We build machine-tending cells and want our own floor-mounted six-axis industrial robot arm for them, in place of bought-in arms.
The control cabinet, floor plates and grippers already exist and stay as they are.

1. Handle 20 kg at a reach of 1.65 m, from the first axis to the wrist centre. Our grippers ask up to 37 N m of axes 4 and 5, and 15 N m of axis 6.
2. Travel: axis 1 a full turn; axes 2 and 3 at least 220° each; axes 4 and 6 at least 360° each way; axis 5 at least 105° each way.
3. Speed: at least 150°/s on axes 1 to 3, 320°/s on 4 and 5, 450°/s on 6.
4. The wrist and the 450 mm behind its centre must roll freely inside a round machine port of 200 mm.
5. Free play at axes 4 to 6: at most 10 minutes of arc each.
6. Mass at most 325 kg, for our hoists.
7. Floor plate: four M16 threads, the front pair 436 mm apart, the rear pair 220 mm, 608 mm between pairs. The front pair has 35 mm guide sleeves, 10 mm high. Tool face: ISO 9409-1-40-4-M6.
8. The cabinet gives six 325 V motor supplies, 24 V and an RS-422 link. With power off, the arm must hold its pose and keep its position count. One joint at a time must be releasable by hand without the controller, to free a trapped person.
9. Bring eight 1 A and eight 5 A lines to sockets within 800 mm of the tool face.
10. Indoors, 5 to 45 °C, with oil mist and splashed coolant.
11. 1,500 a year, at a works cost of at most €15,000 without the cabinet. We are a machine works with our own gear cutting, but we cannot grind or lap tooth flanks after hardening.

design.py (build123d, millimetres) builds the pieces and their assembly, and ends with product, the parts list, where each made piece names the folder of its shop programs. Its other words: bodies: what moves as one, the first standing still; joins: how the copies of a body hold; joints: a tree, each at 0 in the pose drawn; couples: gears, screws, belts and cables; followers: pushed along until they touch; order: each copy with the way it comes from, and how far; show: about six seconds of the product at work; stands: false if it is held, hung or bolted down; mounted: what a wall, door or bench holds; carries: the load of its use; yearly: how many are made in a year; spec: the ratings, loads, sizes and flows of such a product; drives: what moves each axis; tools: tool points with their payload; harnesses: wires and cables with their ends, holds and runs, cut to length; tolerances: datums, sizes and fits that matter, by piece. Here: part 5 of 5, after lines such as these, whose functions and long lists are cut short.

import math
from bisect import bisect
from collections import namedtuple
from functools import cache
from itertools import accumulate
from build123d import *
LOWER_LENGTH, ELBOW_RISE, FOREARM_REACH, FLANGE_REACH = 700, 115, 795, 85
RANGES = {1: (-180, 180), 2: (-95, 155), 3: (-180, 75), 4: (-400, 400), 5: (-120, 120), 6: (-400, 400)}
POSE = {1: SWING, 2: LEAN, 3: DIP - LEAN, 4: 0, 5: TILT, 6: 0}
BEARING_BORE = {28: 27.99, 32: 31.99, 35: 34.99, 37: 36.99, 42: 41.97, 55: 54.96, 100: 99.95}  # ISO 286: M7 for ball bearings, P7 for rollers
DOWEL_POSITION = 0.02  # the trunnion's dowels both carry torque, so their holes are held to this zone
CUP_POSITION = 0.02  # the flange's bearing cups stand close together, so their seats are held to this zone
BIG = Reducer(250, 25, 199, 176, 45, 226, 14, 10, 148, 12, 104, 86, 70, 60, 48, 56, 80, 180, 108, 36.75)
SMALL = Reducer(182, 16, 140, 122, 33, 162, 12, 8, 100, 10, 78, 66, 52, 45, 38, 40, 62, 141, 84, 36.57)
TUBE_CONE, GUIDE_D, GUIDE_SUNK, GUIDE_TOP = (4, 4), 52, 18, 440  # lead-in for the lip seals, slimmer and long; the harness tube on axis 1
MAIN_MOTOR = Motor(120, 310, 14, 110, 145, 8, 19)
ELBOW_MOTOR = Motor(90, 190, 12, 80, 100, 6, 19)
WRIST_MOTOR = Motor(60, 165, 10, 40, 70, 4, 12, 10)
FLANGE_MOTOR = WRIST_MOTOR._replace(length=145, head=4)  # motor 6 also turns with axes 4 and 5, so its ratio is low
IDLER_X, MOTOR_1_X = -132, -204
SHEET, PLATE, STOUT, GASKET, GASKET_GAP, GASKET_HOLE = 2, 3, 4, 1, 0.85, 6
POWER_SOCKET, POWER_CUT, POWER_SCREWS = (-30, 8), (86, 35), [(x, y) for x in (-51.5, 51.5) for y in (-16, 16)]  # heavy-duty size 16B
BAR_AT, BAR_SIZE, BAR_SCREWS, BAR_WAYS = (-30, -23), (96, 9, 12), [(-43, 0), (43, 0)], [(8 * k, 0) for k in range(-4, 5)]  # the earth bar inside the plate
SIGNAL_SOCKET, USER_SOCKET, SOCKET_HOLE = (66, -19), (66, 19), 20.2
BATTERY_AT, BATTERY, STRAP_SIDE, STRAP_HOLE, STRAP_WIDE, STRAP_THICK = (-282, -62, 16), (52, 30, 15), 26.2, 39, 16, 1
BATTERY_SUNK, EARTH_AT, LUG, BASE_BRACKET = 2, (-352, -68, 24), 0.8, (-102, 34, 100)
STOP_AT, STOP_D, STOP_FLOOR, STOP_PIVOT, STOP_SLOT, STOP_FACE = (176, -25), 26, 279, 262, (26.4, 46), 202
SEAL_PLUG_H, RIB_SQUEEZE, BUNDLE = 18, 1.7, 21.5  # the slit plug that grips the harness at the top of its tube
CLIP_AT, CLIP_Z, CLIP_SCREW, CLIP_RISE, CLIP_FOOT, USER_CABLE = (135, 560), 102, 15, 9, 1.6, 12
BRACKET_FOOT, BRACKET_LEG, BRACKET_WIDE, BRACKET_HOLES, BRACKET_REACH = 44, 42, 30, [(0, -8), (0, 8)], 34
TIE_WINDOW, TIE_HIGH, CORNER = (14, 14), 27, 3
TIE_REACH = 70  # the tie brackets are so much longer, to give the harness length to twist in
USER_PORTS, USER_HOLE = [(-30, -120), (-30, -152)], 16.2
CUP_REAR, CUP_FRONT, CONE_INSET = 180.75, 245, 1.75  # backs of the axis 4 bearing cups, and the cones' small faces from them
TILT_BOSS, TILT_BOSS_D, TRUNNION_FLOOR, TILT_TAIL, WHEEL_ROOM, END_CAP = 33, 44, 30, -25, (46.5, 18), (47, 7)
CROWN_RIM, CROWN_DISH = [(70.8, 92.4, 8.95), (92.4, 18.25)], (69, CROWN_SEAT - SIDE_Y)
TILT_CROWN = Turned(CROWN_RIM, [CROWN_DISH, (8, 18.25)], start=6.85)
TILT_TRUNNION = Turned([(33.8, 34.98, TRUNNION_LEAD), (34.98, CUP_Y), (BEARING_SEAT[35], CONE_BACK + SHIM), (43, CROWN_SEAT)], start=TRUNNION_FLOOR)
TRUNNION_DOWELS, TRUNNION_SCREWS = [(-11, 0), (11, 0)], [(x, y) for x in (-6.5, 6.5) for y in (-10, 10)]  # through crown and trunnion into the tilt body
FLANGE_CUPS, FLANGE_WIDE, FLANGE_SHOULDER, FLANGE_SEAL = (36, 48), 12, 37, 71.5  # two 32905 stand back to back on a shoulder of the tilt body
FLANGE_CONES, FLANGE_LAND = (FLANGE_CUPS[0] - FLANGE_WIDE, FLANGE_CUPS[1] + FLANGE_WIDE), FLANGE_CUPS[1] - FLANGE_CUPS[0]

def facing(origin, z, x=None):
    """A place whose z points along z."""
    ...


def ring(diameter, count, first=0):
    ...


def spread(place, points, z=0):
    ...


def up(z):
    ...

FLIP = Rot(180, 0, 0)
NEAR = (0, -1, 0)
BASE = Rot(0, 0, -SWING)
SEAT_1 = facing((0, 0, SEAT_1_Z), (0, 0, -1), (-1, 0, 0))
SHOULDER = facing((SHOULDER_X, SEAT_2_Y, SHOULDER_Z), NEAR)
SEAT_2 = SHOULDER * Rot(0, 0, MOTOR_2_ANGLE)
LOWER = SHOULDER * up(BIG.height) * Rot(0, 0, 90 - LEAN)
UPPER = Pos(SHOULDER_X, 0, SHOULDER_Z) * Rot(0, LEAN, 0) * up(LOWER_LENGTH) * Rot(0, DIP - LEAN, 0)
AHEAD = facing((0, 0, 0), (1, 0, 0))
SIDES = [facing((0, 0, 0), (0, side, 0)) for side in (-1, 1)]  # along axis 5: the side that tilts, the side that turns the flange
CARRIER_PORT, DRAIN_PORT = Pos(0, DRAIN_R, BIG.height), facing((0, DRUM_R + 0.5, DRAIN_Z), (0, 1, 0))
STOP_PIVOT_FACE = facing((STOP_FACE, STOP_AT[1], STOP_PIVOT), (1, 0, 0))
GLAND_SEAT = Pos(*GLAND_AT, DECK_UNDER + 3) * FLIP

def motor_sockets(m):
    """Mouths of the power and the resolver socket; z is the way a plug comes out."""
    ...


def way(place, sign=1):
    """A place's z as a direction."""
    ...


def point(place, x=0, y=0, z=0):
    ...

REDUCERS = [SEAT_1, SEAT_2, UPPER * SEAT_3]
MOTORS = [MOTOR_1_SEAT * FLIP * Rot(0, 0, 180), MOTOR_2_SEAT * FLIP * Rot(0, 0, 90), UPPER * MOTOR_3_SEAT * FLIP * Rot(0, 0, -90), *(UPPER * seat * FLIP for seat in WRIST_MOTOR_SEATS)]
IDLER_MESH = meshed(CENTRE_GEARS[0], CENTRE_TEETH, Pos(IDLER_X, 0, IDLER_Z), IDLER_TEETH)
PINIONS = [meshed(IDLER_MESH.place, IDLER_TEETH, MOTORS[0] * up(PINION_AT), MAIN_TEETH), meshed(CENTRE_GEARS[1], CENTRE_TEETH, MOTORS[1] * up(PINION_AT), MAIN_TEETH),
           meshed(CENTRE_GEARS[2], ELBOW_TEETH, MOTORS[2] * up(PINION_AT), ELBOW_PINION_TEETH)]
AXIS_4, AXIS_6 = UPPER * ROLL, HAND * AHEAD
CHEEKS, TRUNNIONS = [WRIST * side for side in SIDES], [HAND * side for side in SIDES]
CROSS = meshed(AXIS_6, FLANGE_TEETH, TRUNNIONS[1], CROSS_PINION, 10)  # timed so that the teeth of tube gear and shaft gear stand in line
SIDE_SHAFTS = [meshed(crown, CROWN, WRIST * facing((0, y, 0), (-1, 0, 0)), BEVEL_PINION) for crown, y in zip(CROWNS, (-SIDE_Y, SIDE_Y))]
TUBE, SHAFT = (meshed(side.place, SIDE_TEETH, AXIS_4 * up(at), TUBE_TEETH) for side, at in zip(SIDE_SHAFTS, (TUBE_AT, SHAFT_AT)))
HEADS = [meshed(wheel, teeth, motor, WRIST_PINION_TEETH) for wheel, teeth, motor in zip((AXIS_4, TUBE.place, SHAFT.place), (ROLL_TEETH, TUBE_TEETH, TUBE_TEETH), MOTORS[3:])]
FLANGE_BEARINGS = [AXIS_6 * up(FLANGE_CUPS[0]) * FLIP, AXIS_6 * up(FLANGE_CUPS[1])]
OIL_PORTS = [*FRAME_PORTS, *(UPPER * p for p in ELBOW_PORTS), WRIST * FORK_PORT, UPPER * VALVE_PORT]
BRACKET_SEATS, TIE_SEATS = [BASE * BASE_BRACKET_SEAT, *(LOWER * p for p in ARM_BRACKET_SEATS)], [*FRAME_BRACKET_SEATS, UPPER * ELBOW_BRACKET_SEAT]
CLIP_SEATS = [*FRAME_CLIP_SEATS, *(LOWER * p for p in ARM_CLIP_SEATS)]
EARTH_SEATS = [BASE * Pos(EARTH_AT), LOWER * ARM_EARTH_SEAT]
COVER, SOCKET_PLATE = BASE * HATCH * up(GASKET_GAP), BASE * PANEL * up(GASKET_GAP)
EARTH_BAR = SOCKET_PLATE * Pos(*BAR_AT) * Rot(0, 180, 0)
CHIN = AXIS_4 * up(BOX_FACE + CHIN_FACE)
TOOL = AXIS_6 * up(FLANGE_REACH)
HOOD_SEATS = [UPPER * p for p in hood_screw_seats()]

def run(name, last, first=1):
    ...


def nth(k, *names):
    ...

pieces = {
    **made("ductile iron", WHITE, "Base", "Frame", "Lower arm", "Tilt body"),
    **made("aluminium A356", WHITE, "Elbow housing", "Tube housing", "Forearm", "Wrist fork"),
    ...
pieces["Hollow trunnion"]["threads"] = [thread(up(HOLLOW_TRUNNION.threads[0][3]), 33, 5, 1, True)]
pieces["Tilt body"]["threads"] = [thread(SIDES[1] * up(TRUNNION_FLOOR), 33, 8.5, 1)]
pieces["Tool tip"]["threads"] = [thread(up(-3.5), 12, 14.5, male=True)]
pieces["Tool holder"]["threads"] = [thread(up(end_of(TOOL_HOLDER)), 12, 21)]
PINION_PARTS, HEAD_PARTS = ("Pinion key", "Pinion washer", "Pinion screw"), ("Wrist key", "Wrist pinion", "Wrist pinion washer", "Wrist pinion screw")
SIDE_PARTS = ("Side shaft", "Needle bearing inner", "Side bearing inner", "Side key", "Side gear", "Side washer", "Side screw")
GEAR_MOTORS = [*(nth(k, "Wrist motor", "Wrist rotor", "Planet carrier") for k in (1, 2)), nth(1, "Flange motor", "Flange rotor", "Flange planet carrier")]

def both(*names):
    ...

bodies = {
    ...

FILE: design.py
    "forearm": [*nth(1, "Forearm", "Forearm seal", "Collar O-ring", "Journal", "Journal seal", "Roll spacer", "Roll key", "Roll wheel", "Lock nut", "Wrist fork", "Wrist O-ring"), *run("Journal screw", 8), *run("Wrist screw", 4), *run("Wrist cover screw", 12),
                *both("Roll bearing inner", "Tube bearing outer", "Wrist dowel", "Needle bearing outer", "Side bearing outer", "Side circlip", "Tilt seal", "Tilt bearing outer", "Wrist gasket", "Wrist cover"),
                "Shaft bearing outer-2", "Sealing ring-9", "Oil plug-9"],
    "tilt": [*nth(1, "Tilt body", "Tilt trunnion", "Tilt crown", "Hollow trunnion", "Flange seal", "End cap"),
             *both("Tilt bearing inner", "Tilt shim", "Trunnion dowel", "Flange bearing outer", "Cross bearing outer"), *run("Crown screw", 4)],
    "flange": [*nth(1, "Tool flange", "Flange wheel", "Flange key", "Wheel shim", "Inner spacer", "Tool dowel", "Tool holder", "Tool tip"), *nth(2, "End washer", "End screw"),
               *both("Flange bearing inner"), *run("Tool screw", 4)],
    "stop pin": ["Stop pin-1"],
    "idler": ["Idler gear-1", *both("Idler bearing outer")],
    **{f"input {k}": [*nth(k, "Main reducer input", "Centre gear"), *run("Gear screw", 6 * k, 6 * k - 5)] for k in (1, 2)},
    "input 3": ["Elbow reducer input-1", "Elbow gear-1", *run("Gear screw", 18, 13)],
    **{f"rotor {k}": nth(k, "Main rotor", "Main pinion", *PINION_PARTS) for k in (1, 2)},
    "rotor 3": ["Elbow rotor-1", "Elbow pinion-1", *nth(3, *PINION_PARTS)],
    **{f"pinion {k + 3}": [GEAR_MOTORS[k - 1][2], *nth(k, *HEAD_PARTS)] for k in (1, 2, 3)},
    **{f"rotor {k + 3}": [GEAR_MOTORS[k - 1][1]] for k in (1, 2, 3)},
    **{f"side shaft {k + 4}": nth(k, *SIDE_PARTS) for k in (1, 2)},
    "drive tube": ["Drive tube-1", *both("Tube bearing inner", "Tube gear", "Tube key", "Shaft seal")],
    "drive shaft": ["Drive shaft-1", *both("Shaft bearing inner", "Shaft gear", "Shaft key")],
    "cross shaft": [*nth(1, "Cross shaft", "Cross spacer", "Crown shim", "Crown key", "Crown wheel", "End washer", "End screw"), *both("Cross bearing inner")],
}


def hinge(name, on, place, moves=None, **more):
    return {"name": name, "type": "hinge", "on": on, "moves": moves or name, "at": point(place), "axis": way(place), **more}


LINKS = ["base", "frame", "lower arm", "elbow", "forearm", "tilt", "flange"]

AXES = [SEAT_1 * FLIP, SEAT_2 * FLIP, REDUCERS[2] * FLIP, AXIS_4 * up(CUP_FRONT), CHEEKS[1], FLANGE_BEARINGS[1]]
joints = [
    *(hinge(f"axis {k}", LINKS[k - 1], AXES[k - 1], LINKS[k], range=[end - POSE[k] for end in RANGES[k]]) for k in RANGES),
    hinge("stop pin", "frame", facing((*STOP_AT, STOP_PIVOT), (1, 0, 0)), range=[-22.5, 21.5], holds_by="load"),  # it hangs free; the lug swings it to the end of its slot
    *(hinge(f"input {k + 1}", on, REDUCERS[k]) for k, on in enumerate(("frame", "frame", "elbow"))),
    hinge("idler", "frame", IDLER_MESH.place),
    *(hinge(f"rotor {k + 1}", "frame" if k < 2 else "elbow", MOTORS[k]) for k in range(6)),
    *(hinge(f"pinion {k + 1}", "elbow", MOTORS[k]) for k in (3, 4, 5)),
    hinge("cross shaft", "tilt", CROSS.place),
    *(hinge(f"side shaft {k + 5}", "forearm", SIDE_SHAFTS[k].place) for k in (0, 1)),
    hinge("drive tube", "forearm", TUBE.place), hinge("drive shaft", "forearm", SHAFT.place),
]


def couple(follows, drive, ratio, follower, driver, **more):
    return {"follows": follows, "drive": drive, "ratio": ratio, "between": [follower, driver], **more}


couples = [
    couple("input 1", "axis 1", BIG.ratio, "Main reducer input-1", "Main reducer carrier-1", unit=True),
    couple("idler", "input 1", -IDLER_MESH.ratio, "Idler gear-1", "Centre gear-1"),
    couple("rotor 1", "idler", PINIONS[0].ratio, "Main pinion-1", "Idler gear-1"),
    couple("input 2", "axis 2", -BIG.ratio, "Main reducer input-2", "Main reducer carrier-2", unit=True),
    couple("rotor 2", "input 2", -PINIONS[1].ratio, "Main pinion-2", "Centre gear-2"),
    couple("input 3", "axis 3", SMALL.ratio, "Elbow reducer input-1", "Elbow reducer carrier-1", unit=True),
    couple("rotor 3", "input 3", -PINIONS[2].ratio, "Elbow pinion-1", "Elbow gear-1"),
    couple("pinion 4", "axis 4", HEADS[0].ratio, "Wrist pinion-1", "Roll wheel-1"),
    couple("side shaft 5", "axis 5", -SIDE_SHAFTS[0].ratio, "Side shaft-1", "Tilt crown-1"),
    couple("drive tube", "side shaft 5", TUBE.ratio, "Tube gear-2", "Side gear-1"),
    couple("pinion 5", "drive tube", HEADS[1].ratio, "Wrist pinion-2", "Tube gear-1"),
    couple("cross shaft", "axis 6", CROSS.ratio, "Cross shaft-1", "Flange wheel-1"),
    couple("side shaft 6", "cross shaft", SIDE_SHAFTS[1].ratio, "Side shaft-2", "Crown wheel-1"),
    couple("drive shaft", "side shaft 6", SHAFT.ratio, "Shaft gear-2", "Side gear-2"),
    couple("pinion 6", "drive shaft", HEADS[2].ratio, "Wrist pinion-3", "Shaft gear-1"),
    *(couple(f"rotor {k + 3}", f"pinion {k + 3}", motor.head, *GEAR_MOTORS[k - 1][1:], unit=True) for k, motor in enumerate((WRIST_MOTOR, WRIST_MOTOR, FLANGE_MOTOR), 1)),
]
followers = [{"joint": "stop pin", "between": ["Stop pin-1", "Base-1"], "pushed": True}]

# Axes 1 to 3 are rated by their reducers, 4 to 6 by their motors; the peak of 6 by its last bevel pair. Motor 6 turns with axis 4 as well as with axis 5
drives = [{"joint": f"axis {k}", "by": nth(n, f"{name} motor", f"{name} rotor"), "rated": rated, "peak": peak, "speed": speed, "brake": True, **({"with": f"axis {k - 1}"} if k > 4 else {})}
          for k, name, n, rated, peak, speed in ((1, "Main", 1, 1170, 2900, 175), (2, "Main", 2, 1170, 2900, 175), (3, "Elbow", 1, 343, 858, 175),
                                                 (4, "Wrist", 1, 60, 120, 360), (5, "Wrist", 2, 50, 100, 360), (6, "Flange", 1, 15.4, 25, 500))]


def put(names, place=None, travel=0):
    """A step of assembly: the copies come down a place's z, or up it if the travel is negative."""
    step = {"put": [names] if isinstance(names, str) else names}
    return {**step, "from": way(place, math.copysign(1, travel)), "travel": abs(travel)} if travel else step


def group(name, *steps):
    return {"group": name, "steps": list(steps)}


def key_step(copy, shaft, lift=8, along=0):
    """A key is laid into its seat, after a move along its shaft if that stands in a housing."""
    return {"put": [copy], "path": [way(shaft * AHEAD, lift), way(shaft, along)]} if along else put(copy, shaft * AHEAD, lift)


def rings(name, k):
    return nth(k, f"{name} bearing outer", f"{name} bearing inner")


def reducer_steps(axis, name, k, gear, tube, screws):
    seat = REDUCERS[axis - 1]
    return [put(tube, seat, 290 if axis == 1 else 130),
            group(f"reducer {axis}", put(nth(k, f"{name} reducer case", f"{name} reducer carrier", f"{name} reducer input")), put(f"{name} tube seal-{k}", seat, 20),
                  put(f"{name} reducer O-ring-{k}", seat, -40), put(gear, seat, -20), put(run("Gear screw", 6 * axis, 6 * axis - 5), seat, -40)),
            put(f"@reducer {axis}", seat, 110), put(screws, seat, 60)]


def motor_steps(axis, name, k):
    motor = MOTORS[axis - 1]
    return [group(f"motor {axis}", put(nth(k, f"{name} motor", f"{name} rotor")), put(f"{name} motor O-ring-{k}", motor, 50), put(f"Pinion key-{axis}", PINIONS[axis - 1].place * AHEAD, 60),
                  put(f"{name} pinion-{k}", motor, 40), put(f"Pinion washer-{axis}", motor, 20), put(f"Pinion screw-{axis}", motor, 40)),
            put(f"@motor {axis}", motor, -320), put(run(f"{name} motor screw", 4 * k, 4 * k - 3), motor, -340)]


def wrist_motor_steps(k):
    motor = MOTORS[k + 2]
    return [group(f"motor {k + 3}", put(GEAR_MOTORS[k - 1]), put(f"Wrist motor O-ring-{k}", motor, 45), put(f"Wrist key-{k}", HEADS[k - 1].place * AHEAD, 40),
                  put(f"Wrist pinion-{k}", motor, 30), put(f"Wrist pinion washer-{k}", motor, 10), put(f"Wrist pinion screw-{k}", motor, 20)),
            put(f"@motor {k + 3}", motor, -290), put(run("Wrist motor screw", 4 * k, 4 * k - 3), motor, -250)]


def plug_steps(*numbers):
    return [put(f"{name}-{k}", OIL_PORTS[k - 1], 25) for k in numbers for name in ("Sealing ring", "Oil plug")]


def bracket_steps(k, travel):
    return [put(f"Harness bracket-{k}", BRACKET_SEATS[k - 1], travel), put(run("Bracket screw", 2 * k, 2 * k - 1), BRACKET_SEATS[k - 1], travel)]


def tie_steps(k, travel):
    return [put(f"Tie bracket-{k}", TIE_SEATS[k - 1], travel), put(run("Tie screw", 2 * k, 2 * k - 1), TIE_SEATS[k - 1], travel)]


def side_shaft_steps(k):
    axis = SIDE_SHAFTS[k - 1].place
    return [put(f"Side shaft-{k}", axis, 165), put(rings("Needle", k), axis, 150), put(rings("Side", k), axis, 50), put(f"Side circlip-{k}", axis, 45), key_step(f"Side key-{k}", axis, 3, 45)]


def cone_steps(k):
    """A tilt bearing comes apart: its cone is pressed on the trunnion at the bench, its cup into the fork."""
    return [put(copy, CHEEKS[k - 1], -50) for copy in nth(k, "Tilt shim", "Tilt bearing inner")]


def cover_steps(k):
    return [put(names, CHEEKS[k - 1], 20) for names in (f"Wrist gasket-{k}", f"Wrist cover-{k}", run("Wrist cover screw", 6 * k, 6 * k - 5))]


ABOVE = Pos()
hand = group("hand", put("Tilt body-1"), put("Flange bearing outer-1", AXIS_6, -65), put(rings("Flange", 2), AXIS_6, 30), put("Flange seal-1", AXIS_6, 15),
             put("Tool flange-1", AXIS_6, 70), put("Inner spacer-1", AXIS_6, -75), put("Flange bearing inner-1", AXIS_6, -65),  # the front cone is pressed home through the spacer
             put("Wheel shim-1", AXIS_6, -55), key_step("Flange key-1", AXIS_6, 4, -55), *(put(copy, AXIS_6, -55) for copy in ("Flange wheel-1", "End washer-2", "End screw-2", "End cap-1")))
cross_unit = group("cross unit", put("Hollow trunnion-1"), *cone_steps(2), put(rings("Cross", 1), CHEEKS[1], -15), put("Cross shaft-1", CHEEKS[1], -50), put("Cross spacer-1", CHEEKS[1], 40),
                   put(rings("Cross", 2), CHEEKS[1], 25))
wrist = group("wrist", put("Wrist fork-1"), *side_shaft_steps(1), *side_shaft_steps(2), *(put(run(name, 2), AXIS_4, -45) for name in ("Side gear", "Side washer", "Side screw")),
              put("Wrist O-ring-1", AXIS_4, -20), *(put(copy, CHEEKS[k - 1], 45) for k in (1, 2) for copy in nth(k, "Tilt seal", "Tilt bearing outer")), hand, put("@hand", AXIS_4, 100),
              group("trunnion", put("Tilt trunnion-1"), *cone_steps(1), put(run("Trunnion dowel", 2), CHEEKS[0], 40)),
              put("@trunnion", CHEEKS[0], 60), put("Tilt crown-1", CHEEKS[0], 25), put(run("Crown screw", 4), CHEEKS[0], 60),
              cross_unit, put("@cross unit", CHEEKS[1], 70), put("Crown shim-1", CHEEKS[1], 20), key_step("Crown key-1", CROSS.place, 3, 20),
              *(put(copy, CHEEKS[1], 25) for copy in nth(1, "Crown wheel", "End washer", "End screw")), *cover_steps(1), *cover_steps(2), *plug_steps(9))
tube_unit = group("tube unit", put("Forearm-1"), put("Collar O-ring-1", AXIS_4, -30), group("journal", put("Journal-1"), put("Journal seal-1", AXIS_4, 20)),
                  put("@journal", AXIS_4, -30), put(run("Journal screw", 8), AXIS_4, -210),
                  group("nose", put("Tube housing-1"), put(rings("Roll", 1), AXIS_4, 50), put("Roll seal-1", AXIS_4, 20)),
                  put("@nose", AXIS_4, -190), put("Roll spacer-1", AXIS_4, -150), put(rings("Roll", 2), AXIS_4, -80),  # the front cone is pressed home through the spacer
                  key_step("Roll key-1", AXIS_4, 7, -60), put("Roll wheel-1", AXIS_4, -60), put("Lock nut-1", AXIS_4, -20), put("Nose O-ring-1", AXIS_4, -40),
                  put("Forearm seal-1", AXIS_4, 25),
                  group("drive tube", put("Drive tube-1"), put(rings("Tube", 1), AXIS_4, -30), key_step("Tube key-1", TUBE.place, 15), put("Tube gear-1", AXIS_4, -25)),
                  put("@drive tube", AXIS_4, -520), put(rings("Tube", 2), AXIS_4, 30), key_step("Tube key-2", TUBE.place, 4, 25), put("Tube gear-2", AXIS_4, 25),
                  put("Shaft seal-1", AXIS_4, -15), put("Shaft seal-2", AXIS_4, 15),
                  group("drive shaft", put("Drive shaft-1"), key_step("Shaft key-2", SHAFT.place), put("Shaft gear-2", AXIS_4, 30), put(rings("Shaft", 2), AXIS_4, 15)),
                  put("@drive shaft", AXIS_4, 560), key_step("Shaft key-1", SHAFT.place, 3, -25), put("Shaft gear-1", AXIS_4, -30), put(rings("Shaft", 1), AXIS_4, -15),
                  put(run("Wrist dowel", 2), AXIS_4, 50), wrist, put("@wrist", AXIS_4, 60),
                  *({"put": run("Wrist screw", k + 1, k), "path": [way(AXIS_4, -40), [0, y, 0]]} for k, y in ((1, 80), (3, -80))))
order = [
    put("Base-1"),
    group("turning frame", put("Frame-1"),
          group("idler bush", put("Idler bush-1"), put("Idler O-ring-2", ABOVE, -20)), put("@idler bush", ABOVE, -75),
          group("idler", put("Idler gear-1"), put(rings("Idler", 2), ABOVE, -30), put("Idler shim-1", ABOVE, 30), put(rings("Idler", 1), ABOVE, 30)),
          {"put": ["@idler"], "path": [[0, 0, 1], [MOTOR_1_X - IDLER_X, 0, 0], [0, 0, 380]]},  # it is held by its rim, which stays under the motor's opening
          group("idler pin", put("Idler pin-1"), put("Idler O-ring-1", ABOVE, -55)), put("@idler pin", ABOVE, 70), put("Keeper washer-1", ABOVE, 20), put("Keeper screw-1", ABOVE, 30),
          put("Idler ring-1", ABOVE, -60), put("Idler screw-1", ABOVE, -85), group("tubes", put("Cable tube-1"), put("Harness tube-1", ABOVE, 25)),
          *reducer_steps(1, "Main", 1, "Centre gear-1", "@tubes", run("Case screw", 14)), put("Drain O-ring-1", ABOVE, -15),
          put("Stop pin-1", ABOVE, -120), put("Pivot screw-1", STOP_PIVOT_FACE, 110), *plug_steps(1, 2, 3, 4), *tie_steps(1, 140), *tie_steps(2, 140),
          *(put(f"{name}-{k}", CLIP_SEATS[k - 1], 30) for k in (1, 2) for name in ("Cable clip", "Clip screw"))),
    put("@turning frame", ABOVE, 60), put(run("Base screw", 16), ABOVE, -190), put("Drain plug-1", BASE * DRAIN_PORT, 30),
    {"put": ["Harness bracket-1"], "path": [[0, 0, -20], point(BASE, 60), [0, 0, -100]]}, put(run("Bracket screw", 2), ABOVE, -115),
    *reducer_steps(2, "Main", 2, "Centre gear-2", "Cable tube-2", run("Case screw", 28, 15)), *motor_steps(1, "Main", 1), *motor_steps(2, "Main", 2),
    *(put(copy, SHOULDER, 70) for copy in [*nth(1, "Damper", "Damper bush", "Damper screw"), "Drain O-ring-2"]),
    group("lower arm", put("Lower arm-1"), *bracket_steps(2, 100), *bracket_steps(3, 100), put("Earth screw-2", LOWER, -110),
          *(put(run(name, 4, 3), LOWER, 30) for name in ("Cable clip", "Clip screw"))),
    put("@lower arm", SHOULDER, 80), put(run("Shoulder screw", 10), SHOULDER, 130),
    group("upper arm", put("Elbow housing-1"), *reducer_steps(3, "Elbow", 1, "Elbow gear-1", "Elbow tube-1", run("Elbow case screw", 12)),
          *(put(copy, SHOULDER, 50) for copy in nth(2, "Damper", "Damper bush", "Damper screw")),
          *plug_steps(5, 6, 7, 8), put("Sealing ring-10", UPPER, 25), put("Relief valve-1", UPPER, 25),
          *tie_steps(3, 130), put("Harness gland-1", UPPER, -40), put(run("Nose dowel", 2), AXIS_4, 30),
          tube_unit, put("@tube unit", AXIS_4, 90), *({"put": run("Nose screw", 8)[k::2], "path": [way(AXIS_4, 40), [0, y, 0]]} for k, y in ((0, 80), (1, -80))),
          group("tool sockets", put("Socket bracket-1"), put(run("Tool socket", 2), AXIS_4, -20), put(run("Tool socket nut", 2), AXIS_4, 20)),
          put("@tool sockets", AXIS_4, 30), put(run("Chin screw", 2), AXIS_4, 30),
          put(run("Hood stay", 2), UPPER, 30), put(run("Stay screw", 4), UPPER, 120),
          *motor_steps(3, "Elbow", 1), *(step for k in (1, 2, 3) for step in wrist_motor_steps(k))),
    put("@upper arm", SHOULDER, -60), put(run("Elbow screw", 10), SHOULDER, 120),
    put("Earth screw-1", ABOVE, 140), put("Measurement board-1", ABOVE, 140), put(run("Board screw", 6), ABOVE, 140), put("Battery-1", ABOVE, 140), put("Battery strap-1", ABOVE, 140), put(run("Strap screw", 2), ABOVE, 145),
    group("connector plate", put("Connector plate-1"), put(nth(1, "Power socket", "Round socket", "User socket"), SOCKET_PLATE, 30), put(run("Socket screw", 4), SOCKET_PLATE, 40),
          put(run("Socket nut", 2), SOCKET_PLATE, -20), put("Earth bar-1", EARTH_BAR, 20), put(run("Bar screw", 2), EARTH_BAR, 25)),
    put("Panel gasket-1", SOCKET_PLATE, 70), put("@connector plate", SOCKET_PLATE, 80), put(run("Panel screw", 6), SOCKET_PLATE, 80),
    group("base cover", put("Base cover-1"), put("Button pad-1", ABOVE, -15), put(run("Standoff", 6), ABOVE, -15), put(run("Standoff seal", 6), ABOVE, 15), put(run("Standoff screw", 6), ABOVE, 15),
          put("Brake board-1", ABOVE, -15), put(run("Brake board screw", 6), ABOVE, -15)),
    put("Cover gasket-1", ABOVE, 20), put("@base cover", ABOVE, 35), put(run("Cover screw", 6), ABOVE, 25),
    put("Bottom gasket-1", ABOVE, -20), put("Bottom plate-1", ABOVE, -20), put(run("Bottom screw", 8), ABOVE, -20),
    {"put": ["Sealing plug-1"], "in_place": "opened"}, put("Arm cover-1", LOWER, -25), put(run("Arm cover screw", 6), LOWER, -20),
    put("Hood gasket-1", UPPER, 150), put("Hood strip-1", SHOULDER, 15), put("Hood strip-2", SHOULDER, -15),
    *({"put": [copy], "path": [way(UPPER * Rot(0, -45, 0), 2), way(UPPER, 150)]} for copy in ("Hood seal-1", "Hood-1")),
    put(run("Hood screw", 3), HOOD_SEATS[0], 20), put(run("Hood screw", 6, 4), HOOD_SEATS[3], 20), put("Lamp plug-1", UPPER, 15),
    put("Tool dowel-1", AXIS_6, 20), put("Tool holder-1", AXIS_6, 20), put(run("Tool screw", 4), AXIS_6, 90), put("Tool tip-1", AXIS_6, 30),
]

SEATED = {"Idler": [("Idler gear-1", None)] * 2, "Roll": [("Tube housing-1", "Journal-1"), ("Tube housing-1", None)], "Tube": [(None, "Drive tube-1"), ("Forearm-1", "Drive tube-1")],
          "Shaft": [(None, "Drive shaft-1")] * 2, "Side": [("Wrist fork-1", "Side shaft-1"), ("Wrist fork-1", "Side shaft-2")],
          "Tilt": [("Wrist fork-1", "Tilt trunnion-1"), ("Wrist fork-1", "Hollow trunnion-1")], "Cross": [("Hollow trunnion-1", "Cross shaft-1")] * 2,
          "Flange": [("Tilt body-1", "Tool flange-1")] * 2, "Needle": [("Wrist fork-1", None)] * 2}  # each bearing's housing and its shaft, unless it slides there
SHRUNK = {"Journal-1": ["Roll wheel-1"], "Drive tube-1": run("Tube gear", 2), "Drive shaft-1": run("Shaft gear", 2), "Side shaft-1": ["Side gear-1"], "Side shaft-2": ["Side gear-2"],
          "Cross shaft-1": ["Crown wheel-1"], "Tool flange-1": ["Flange wheel-1"]}
joins = [
    *([copy, seat, "press"] for name, seats in SEATED.items() for k, pair in enumerate(seats, 1) for copy, seat in zip(rings(name, k), pair) if seat),
    *([copy, seat, "press"] for seat, copies in {
        "Frame-1": run("Cable tube", 2), "Elbow housing-1": ["Elbow tube-1", *run("Nose dowel", 2)], "Main reducer carrier-1": ["Main tube seal-1"], "Main reducer carrier-2": ["Main tube seal-2"],
        "Elbow reducer carrier-1": ["Elbow tube seal-1"], "Tube housing-1": ["Roll seal-1"], "Journal-1": ["Journal seal-1"], "Forearm-1": ["Forearm seal-1", *run("Wrist dowel", 2)],
        "Wrist fork-1": run("Tilt seal", 2), "Tilt body-1": ["Flange seal-1", "End cap-1"], "Drive tube-1": run("Shaft seal", 2), "Cable tube-1": ["Harness tube-1"], "Harness tube-1": ["Sealing plug-1"],
        "Tilt trunnion-1": run("Trunnion dowel", 2), "Tool flange-1": ["Tool dowel-1"]}.items() for copy in copies),
    *([copy, seat, "press"] for seat, copies in SHRUNK.items() for copy in copies),
    *([copy, "Tilt body-1", "glue"] for copy in nth(1, "Tilt trunnion", "Hollow trunnion")),  # retaining compound seals the trunnions' pilots
    ["Lamp plug-1", "Hood-1", "snap"], ["Button pad-1", "Base cover-1", "glue"], *([copy, "Elbow housing-1", "glue"] for copy in ["Hood gasket-1", "Hood seal-1", *run("Hood strip", 2)]),
]


# Rails, all from the controller's cabinet, which holds the six inverters, the contactors and the stop circuit that opens them:
#   325 V link, three phases a motor: 12.5 A (axes 1, 2), 5 A (axis 3), 2.5 A (axes 4, 5), 1.5 A (axis 6), three times that for seconds; power socket, contacts 1 to 18
#   24 V, 2.9 A, brakes: LIFT from the brake contactor and the service supply for the six buttons; power socket 25 to 27, then the brake board and two wires a motor. With the cabinet dead, the plug of the release battery pack feeds 25 and 27
#   24 V, 0.2 A, and RS-422 for the measurement board: signal socket; the board reads resolver and thermistor of each motor through a screened cable, whose screen has a pin at both ends
#   earth: the power socket's leading earth contact to the bar on the connector plate; from there a wire to each motor, to the base and to the lower arm; frame and elbow through their motors. The cabinet fuses every rail; the release battery pack has its own fuse
#   3.6 V, the battery, pulses the resolvers and keeps the turn counts while the 24 V are off; 24 V, 1 A, the user's signals run from the second round socket to the lower socket under the forearm
MOTOR_AMPS, MOTOR_MM2, BRAKE_AMPS = [12.5, 12.5, 5, 2.5, 2.5, 1.5], [2.5, 2.5, 0.75, 0.5, 0.5, 0.5], [0.75, 0.75, 0.5, 0.3, 0.3, 0.3]
CORE_COLOURS = ["white", "brown", "green", "yellow", "grey", "pink", "blue", "red", "black"]
PHASES = {"U": "black", "V": "brown", "W": "grey"}


def resolver_nets(axis):
    """Excitation, sine, cosine and thermistor, each a twisted pair, and the screen's drain wire; the six thermistors lie in series."""
    return [f"EXC{(axis + 2) // 3}", "GND", f"SIN{axis}", f"SINR{axis}", f"COS{axis}", f"COSR{axis}", f"PTC{axis}", f"PTC{axis + 1}" if axis < 6 else "GND", "SCREEN"]


def end(on, by, place, **more):
    return {"on": on, "by": by, "at": point(place), "out": way(place), "row": way(place * AHEAD), **more}


def motor_ends(axis, copy, motor):
    kinds = ("Mini-Fit 2x3", "Micro-Fit 2x5") if motor.head else ("M23 6", "M12 12")
    return {f"{name} {axis}": end(copy, kind, MOTORS[axis - 1] * mouth, fitted_in_place=bool(motor.head), keyed="by the length of its branch")
            for name, kind, mouth in zip(("motor", "resolver"), kinds, motor_sockets(motor))}


def motor_wires(axis):
    k = axis - 1
    power = [[f"{phase}{axis}", f"power.{3 * k + pin}", f"motor {axis}.{pin}", f"{MOTOR_MM2[k]} mm2 {colour} PTFE 600 V", MOTOR_AMPS[k]] for pin, (phase, colour) in enumerate(PHASES.items(), 1)]
    return [*power, ["PE", f"earth bar.{axis}", f"motor {axis}.4", f"{MOTOR_MM2[k]} mm2 green-yellow PTFE 600 V"],
            [f"BRAKE{axis}", f"brakes.{axis}", f"motor {axis}.5", "0.34 mm2 red PTFE", BRAKE_AMPS[k]], ["GND", f"brakes.{axis + 6}", f"motor {axis}.6", "0.34 mm2 blue PTFE", BRAKE_AMPS[k]]]


def cable(kind, d, start, stop, nets, amps):
    return {"kind": kind, "d": d, "from": start, "to": stop, "cores": [[net, str(pin), str(pin), CORE_COLOURS[pin - 1], amps] for pin, net in enumerate(nets, 1)]}


# Axis 1 twists the 330 mm under the plug by 180 degrees each way, axes 2 and 3 the 250 mm in their tubes by 128: 550 degrees a metre, on cables made for 900
TORSION = "screened robot cable for torsion, 450 degrees in 0.5 m"
TIES = {**{name: (f"Harness bracket-{k}", BRACKET_SEATS[k - 1]) for k, name in enumerate(("base tie", "lower tie", "upper tie"), 1)},
        **{name: (f"Tie bracket-{k}", TIE_SEATS[k - 1] * up(TIE_REACH)) for k, name in enumerate(("frame tie", "shoulder tie", "elbow tie"), 1)}}
BEHIND_MOTORS = [point(UPPER, -122, 15, 150), point(UPPER, -100, -25, 172)]
USER_NETS = [f"USER{k}" for k in range(1, 9)]
TOOL_MOUTHS = [p * FLIP * up(16) for p in spread(CHIN, USER_PORTS)]
POWER_BACK, SIGNAL_BACK, USER_BACK = (SOCKET_PLATE * Pos(*at, STOUT - depth) * FLIP for at, depth in ((POWER_SOCKET, 14), (SIGNAL_SOCKET, 13), (USER_SOCKET, 13)))


def braided(*via):
    return {"via": list(via), "cover": "braid"}


def contacts(on, place, points):
    """Wires that end in the contacts at the back of a socket."""
    return end(on, "solder", place, pins={str(pin): point(place, *at) for pin, at in enumerate(points, 1)})


arm_harness = {
    "name": "Arm", "after": "Elbow screw-1",
    "ends": {"power": contacts("Power socket-1", POWER_BACK, [(8.5 * (k // 4 - 3.5), 7.5 * (k % 4 - 1.5)) for k in range(27)]),
             "earth contact": end("Power socket-1", "ferrule", POWER_BACK * Pos(-38, 0)),
             "earth bar": end("Earth bar-1", "ferrule", EARTH_BAR * up(BAR_SIZE[2]), pins={str(pin): point(EARTH_BAR, *at, BAR_SIZE[2]) for pin, at in enumerate(BAR_WAYS, 1)}),
             "user in": contacts("User socket-1", USER_BACK, ring(11, 8)),
             "earth": {"on": "Earth screw-1", "by": "ring M5", "at": point(BASE, *EARTH_AT), "out": point(BASE, y=1), "row": [0, 0, 1]},
             "arm earth": {"on": "Earth screw-2", "by": "ring M5", "at": point(EARTH_SEATS[1]), "out": way(LOWER * SIDES[0]), "row": way(EARTH_SEATS[1])},
             "brake supply": {"board": "Brake board-1", "ref": "J1"}, "brakes": {"board": "Brake board-1", "ref": "J2"},
             **{f"input {k}": {"board": "Measurement board-1", "ref": f"J{k}", "keyed": "by number sleeves"} for k in range(1, 7)},
             **{name: e for axis, (drive, motor) in enumerate(zip(drives, [MAIN_MOTOR] * 2 + [ELBOW_MOTOR] + [WRIST_MOTOR] * 2 + [FLANGE_MOTOR]), 1) for name, e in motor_ends(axis, drive["by"][0], motor).items()},
             "user out": end("Tool socket-2", "M17 8", TOOL_MOUTHS[1], keyed="by its coding")},
    "holds": {**{name: {"tie": copy, "at": point(seat, -BRACKET_REACH - off, 0, TIE_HIGH + 11), "along": way(seat * FLIP if name in ("shoulder tie", "elbow tie") else seat * SIDES[1])}
                 for (name, (copy, seat)), off in zip(TIES.items(), (12, 10, 10, 12, 10, 10))},
              "plug": {"by": "Sealing plug-1", "at": [0, 0, GUIDE_TOP - SEAL_PLUG_H / 2], "along": [0, 0, 1]},
              "gland": {"by": "Harness gland-1", "at": point(UPPER * GLAND_SEAT, z=8), "along": way(UPPER)}},
    "runs": [{"via": ["power", 335, "base tie"], "cover": "ties"}, ["user in", 340, "base tie"], ["earth", 135, "earth bar"],
             {"via": ["earth bar", 335, "base tie"], "cover": "ties"}, ["earth contact", 75, "earth bar"],
             {"via": ["brake supply", 170, point(BASE, -325, -20, 60), "power"], "cover": "twisted"}, {"via": ["brakes", 235, "base tie"], "cover": "ties"},
             *([f"input {k}", length, "base tie"] for k, length in enumerate((165, 185, 205, 180, 200, 215), 1)),
             braided("base tie", 490, point(BASE, -35, -5, 85), [0, 0, 165], "plug", 300, [-25, 62, 515], "frame tie"),
             *(braided("frame tie", length, name) for name, length in (("motor 1", 225), ("resolver 1", 260), ("motor 2", 130), ("resolver 2", 140))),
             braided("frame tie", 385, [45, 155, 330], [125, 215, 365], [150, 195, 440], "shoulder tie"),
             braided("shoulder tie", 560, point(LOWER, 0, 0, -20), point(LOWER, 25, -3, 30), point(LOWER, 100, -15, 45), "lower tie", 122, "upper tie",
                     550, point(LOWER, 610, -10, 45), point(LOWER, 678, -2, 30), point(LOWER, LOWER_LENGTH, 0, -20), "elbow tie"),
             ["lower tie", 90, "arm earth"], braided("elbow tie", 125, "motor 3"), braided("elbow tie", 175, "resolver 3"),
             ["elbow tie", 345, point(UPPER, 40, 160, 15), point(UPPER, 95, 70, -5), point(UPPER, 118, 0, -30), "user out"],
             braided("elbow tie", 320, point(UPPER, -40, 170, -10), point(UPPER, -100, 115, -30), point(UPPER, -120, 50, 5), "gland"),
             braided("gland", 230, point(UPPER, -120, 44, 165), "motor 4"), ["gland", 240, "resolver 4"], braided("gland", 235, *BEHIND_MOTORS, "motor 5"), ["gland", 240, *BEHIND_MOTORS, "resolver 5"],
             braided("gland", 195, "motor 6"), ["gland", 205, "resolver 6"]],
    "wires": [*(wire for axis in range(1, 7) for wire in motor_wires(axis)),
              *([net, f"power.{24 + pin}", f"brake supply.{pin}", f"0.75 mm2 {colour} PTFE", 2.9] for pin, (net, colour) in enumerate((("+24V", "red"), ("LIFT", "orange"), ("GND", "blue")), 1)),
              ["PE", "earth contact.1", "earth bar.9", "4 mm2 green-yellow"], ["PE", "earth bar.8", "earth.1", "2.5 mm2 green-yellow"], ["PE", "earth bar.7", "arm earth.1", "1.5 mm2 green-yellow PTFE 600 V"]],
    "cables": [*(cable(f"9x0.14 {TORSION}", 5.4, f"input {k}", f"resolver {k}", resolver_nets(k), 0.05) for k in range(1, 7)),
               cable(f"8x0.14 {TORSION}", 5.4, "user in", "user out", USER_NETS, 1)]}
link_harness = {
    "name": "Link", "after": "Board screw-1",
    "ends": {"signal": contacts("Round socket-1", SIGNAL_BACK, ring(11, 7)), "board": {"board": "Measurement board-1", "ref": "J7"}},
    "runs": [["signal", 150, "board"]],
    "cables": [cable("7x0.14 screened cable", 4.9, "signal", "board", ["+24V", "GND", "RXP", "RXN", "TXP", "TXN", "SCREEN"], 0.2)]}
battery_harness = {
    "name": "Battery", "after": "Strap screw-1",
    "ends": {"pack": end("Battery-1", "lead", BASE * Pos(BATTERY_AT) * Pos(20, 11, BATTERY[2] - BATTERY_SUNK), pitch=2), "board": {"board": "Measurement board-1", "ref": "J8"}},
    "runs": [{"via": ["pack", 55, "board"], "cover": "twisted"}],
    "wires": [["CELL", "pack.1", "board.1", "AWG26 red", 0.01], ["GND", "pack.2", "board.2", "AWG26 black", 0.01]]}
tool_harness = {
    "name": "Tool", "after": "Elbow screw-1",
    "ends": {"cell": {"by": "open", "body": "frame", "at": point(CLIP_SEATS[0], -CLIP_SCREW, -70, CLIP_RISE), "out": [0, -1, 0]},  # it goes on in a free loop to the work cell
             "tool": end("Tool socket-1", "M17 8", TOOL_MOUTHS[0] * Rot(0, 0, 90), exit=list(NEAR), keyed="by its coding")},
    "holds": {**{f"clip {k}": {"by": f"Cable clip-{k}", "at": point(seat, -CLIP_SCREW, 0, CLIP_RISE), "along": way(seat * SIDES[1])} for k, seat in enumerate(CLIP_SEATS, 1)},
              **{name: {"at": point(LOWER, x, 0, CLIP_Z + CLIP_RISE), "along": way(LOWER * AHEAD)} for name, x in (("hose start", CLIP_AT[0] + 60), ("hose end", CLIP_AT[1] - 30))}},
    "runs": [["cell", 70, "clip 1", 340, [-240, -75, 208], [-130, -150, 212], "clip 2", 450, point(LOWER, -130, -12, 95), point(LOWER, -40, -8, 115), "clip 3", 60, "hose start"],
             {"via": ["hose start", 335, "hose end"], "cover": "conduit 17"},
             ["hose end", 30, "clip 4", 460, point(LOWER, 625, -45, 150), point(UPPER, 120, -235, -25), point(UPPER, 170, -120, -5), "tool"]],
    "cables": [cable("8x1.5 robot cable", USER_CABLE, "cell", "tool", [f"TOOL{k}" for k in range(1, 9)], 5)]}
harnesses = [arm_harness, link_harness, battery_harness, tool_harness]


def dowel_positions(seat, side=1, pilot=TILT_TRUNNION.outside[1][0], others=()):
    """The holes for the trunnion's dowels count from the face on which a piece seats, and from its pilot. side: where the piece's metal lies along the seat's z."""
    return {"datums": [point(seat, 0, 14), point(seat, 0, pilot / 2, 1.5)],
            "features": [*({"at": point(seat, *at, 4 * side), "size": "H7", "position": DOWEL_POSITION} for at in TRUNNION_DOWELS), *others]}


cup_positions = [{"at": point(AHEAD, 0, BEARING_BORE[42] / 2, (cup + cone) / 2), "position": CUP_POSITION} for cup, cone in zip(FLANGE_CUPS, FLANGE_CONES)]
product = {
    "name": "Six-axis industrial robot arm, 20 kg, 1.65 m",
    "yearly": 1500,
    "pieces": pieces, "bodies": bodies, "joins": joins, "joints": joints, "couples": couples, "followers": followers, "drives": drives, "order": order, "harnesses": harnesses,
    "tolerances": {"Tilt body": dowel_positions(SIDES[0] * up(TRUNNION_FLOOR), -1, others=cup_positions), "Tilt trunnion": dowel_positions(up(TRUNNION_FLOOR)),
                   "Tilt crown": dowel_positions(up(CROWN_DISH[1]), pilot=TILT_CROWN.inside[1][0])},
    "tools": [{"on": "Tool flange-1", "at": point(TOOL), "payload_kg": 20}],
    "carries": [{"on": ["Tool flange-1"], "newtons": 200}],
    "stands": False, "mounted": ["Base-1"],
    "show": [
        {"move": {"axis 2": -40, "axis 3": 0, "axis 5": 40}, "seconds": 1},
        {"move": {"axis 1": -185, "axis 6": 185}, "seconds": 1.6},
        {"move": {"axis 2": -8, "axis 3": 18, "axis 5": -10}, "seconds": 0.9},
        {"move": {"axis 2": 8, "axis 3": -16, "axis 4": 45, "axis 5": 15}, "seconds": 0.9},
        {"move": {"axis 1": -90, "axis 2": -45, "axis 3": -20, "axis 4": -90, "axis 5": -60, "axis 6": 0}, "seconds": 1.1},
        {"move": {"axis 1": 0, "axis 2": 0, "axis 3": 0, "axis 4": 0, "axis 5": 0}, "seconds": 1.2}],
    "spec": {"grams": 273000,
             "mates": [["Tool flange-1", "PCD 40"]],
             "flows": [{"of": "oil", "bar": 0.3, "in": point(fill, z=-13), "out": point(drain, z=-13)} for fill, drain in zip(OIL_PORTS[0:8:2], OIL_PORTS[1:8:2])],
             "loads": [{"joint": "axis 4", "newton_metres": 37}, {"joint": "axis 5", "newton_metres": 37}, {"joint": "axis 6", "newton_metres": 15}]},
}
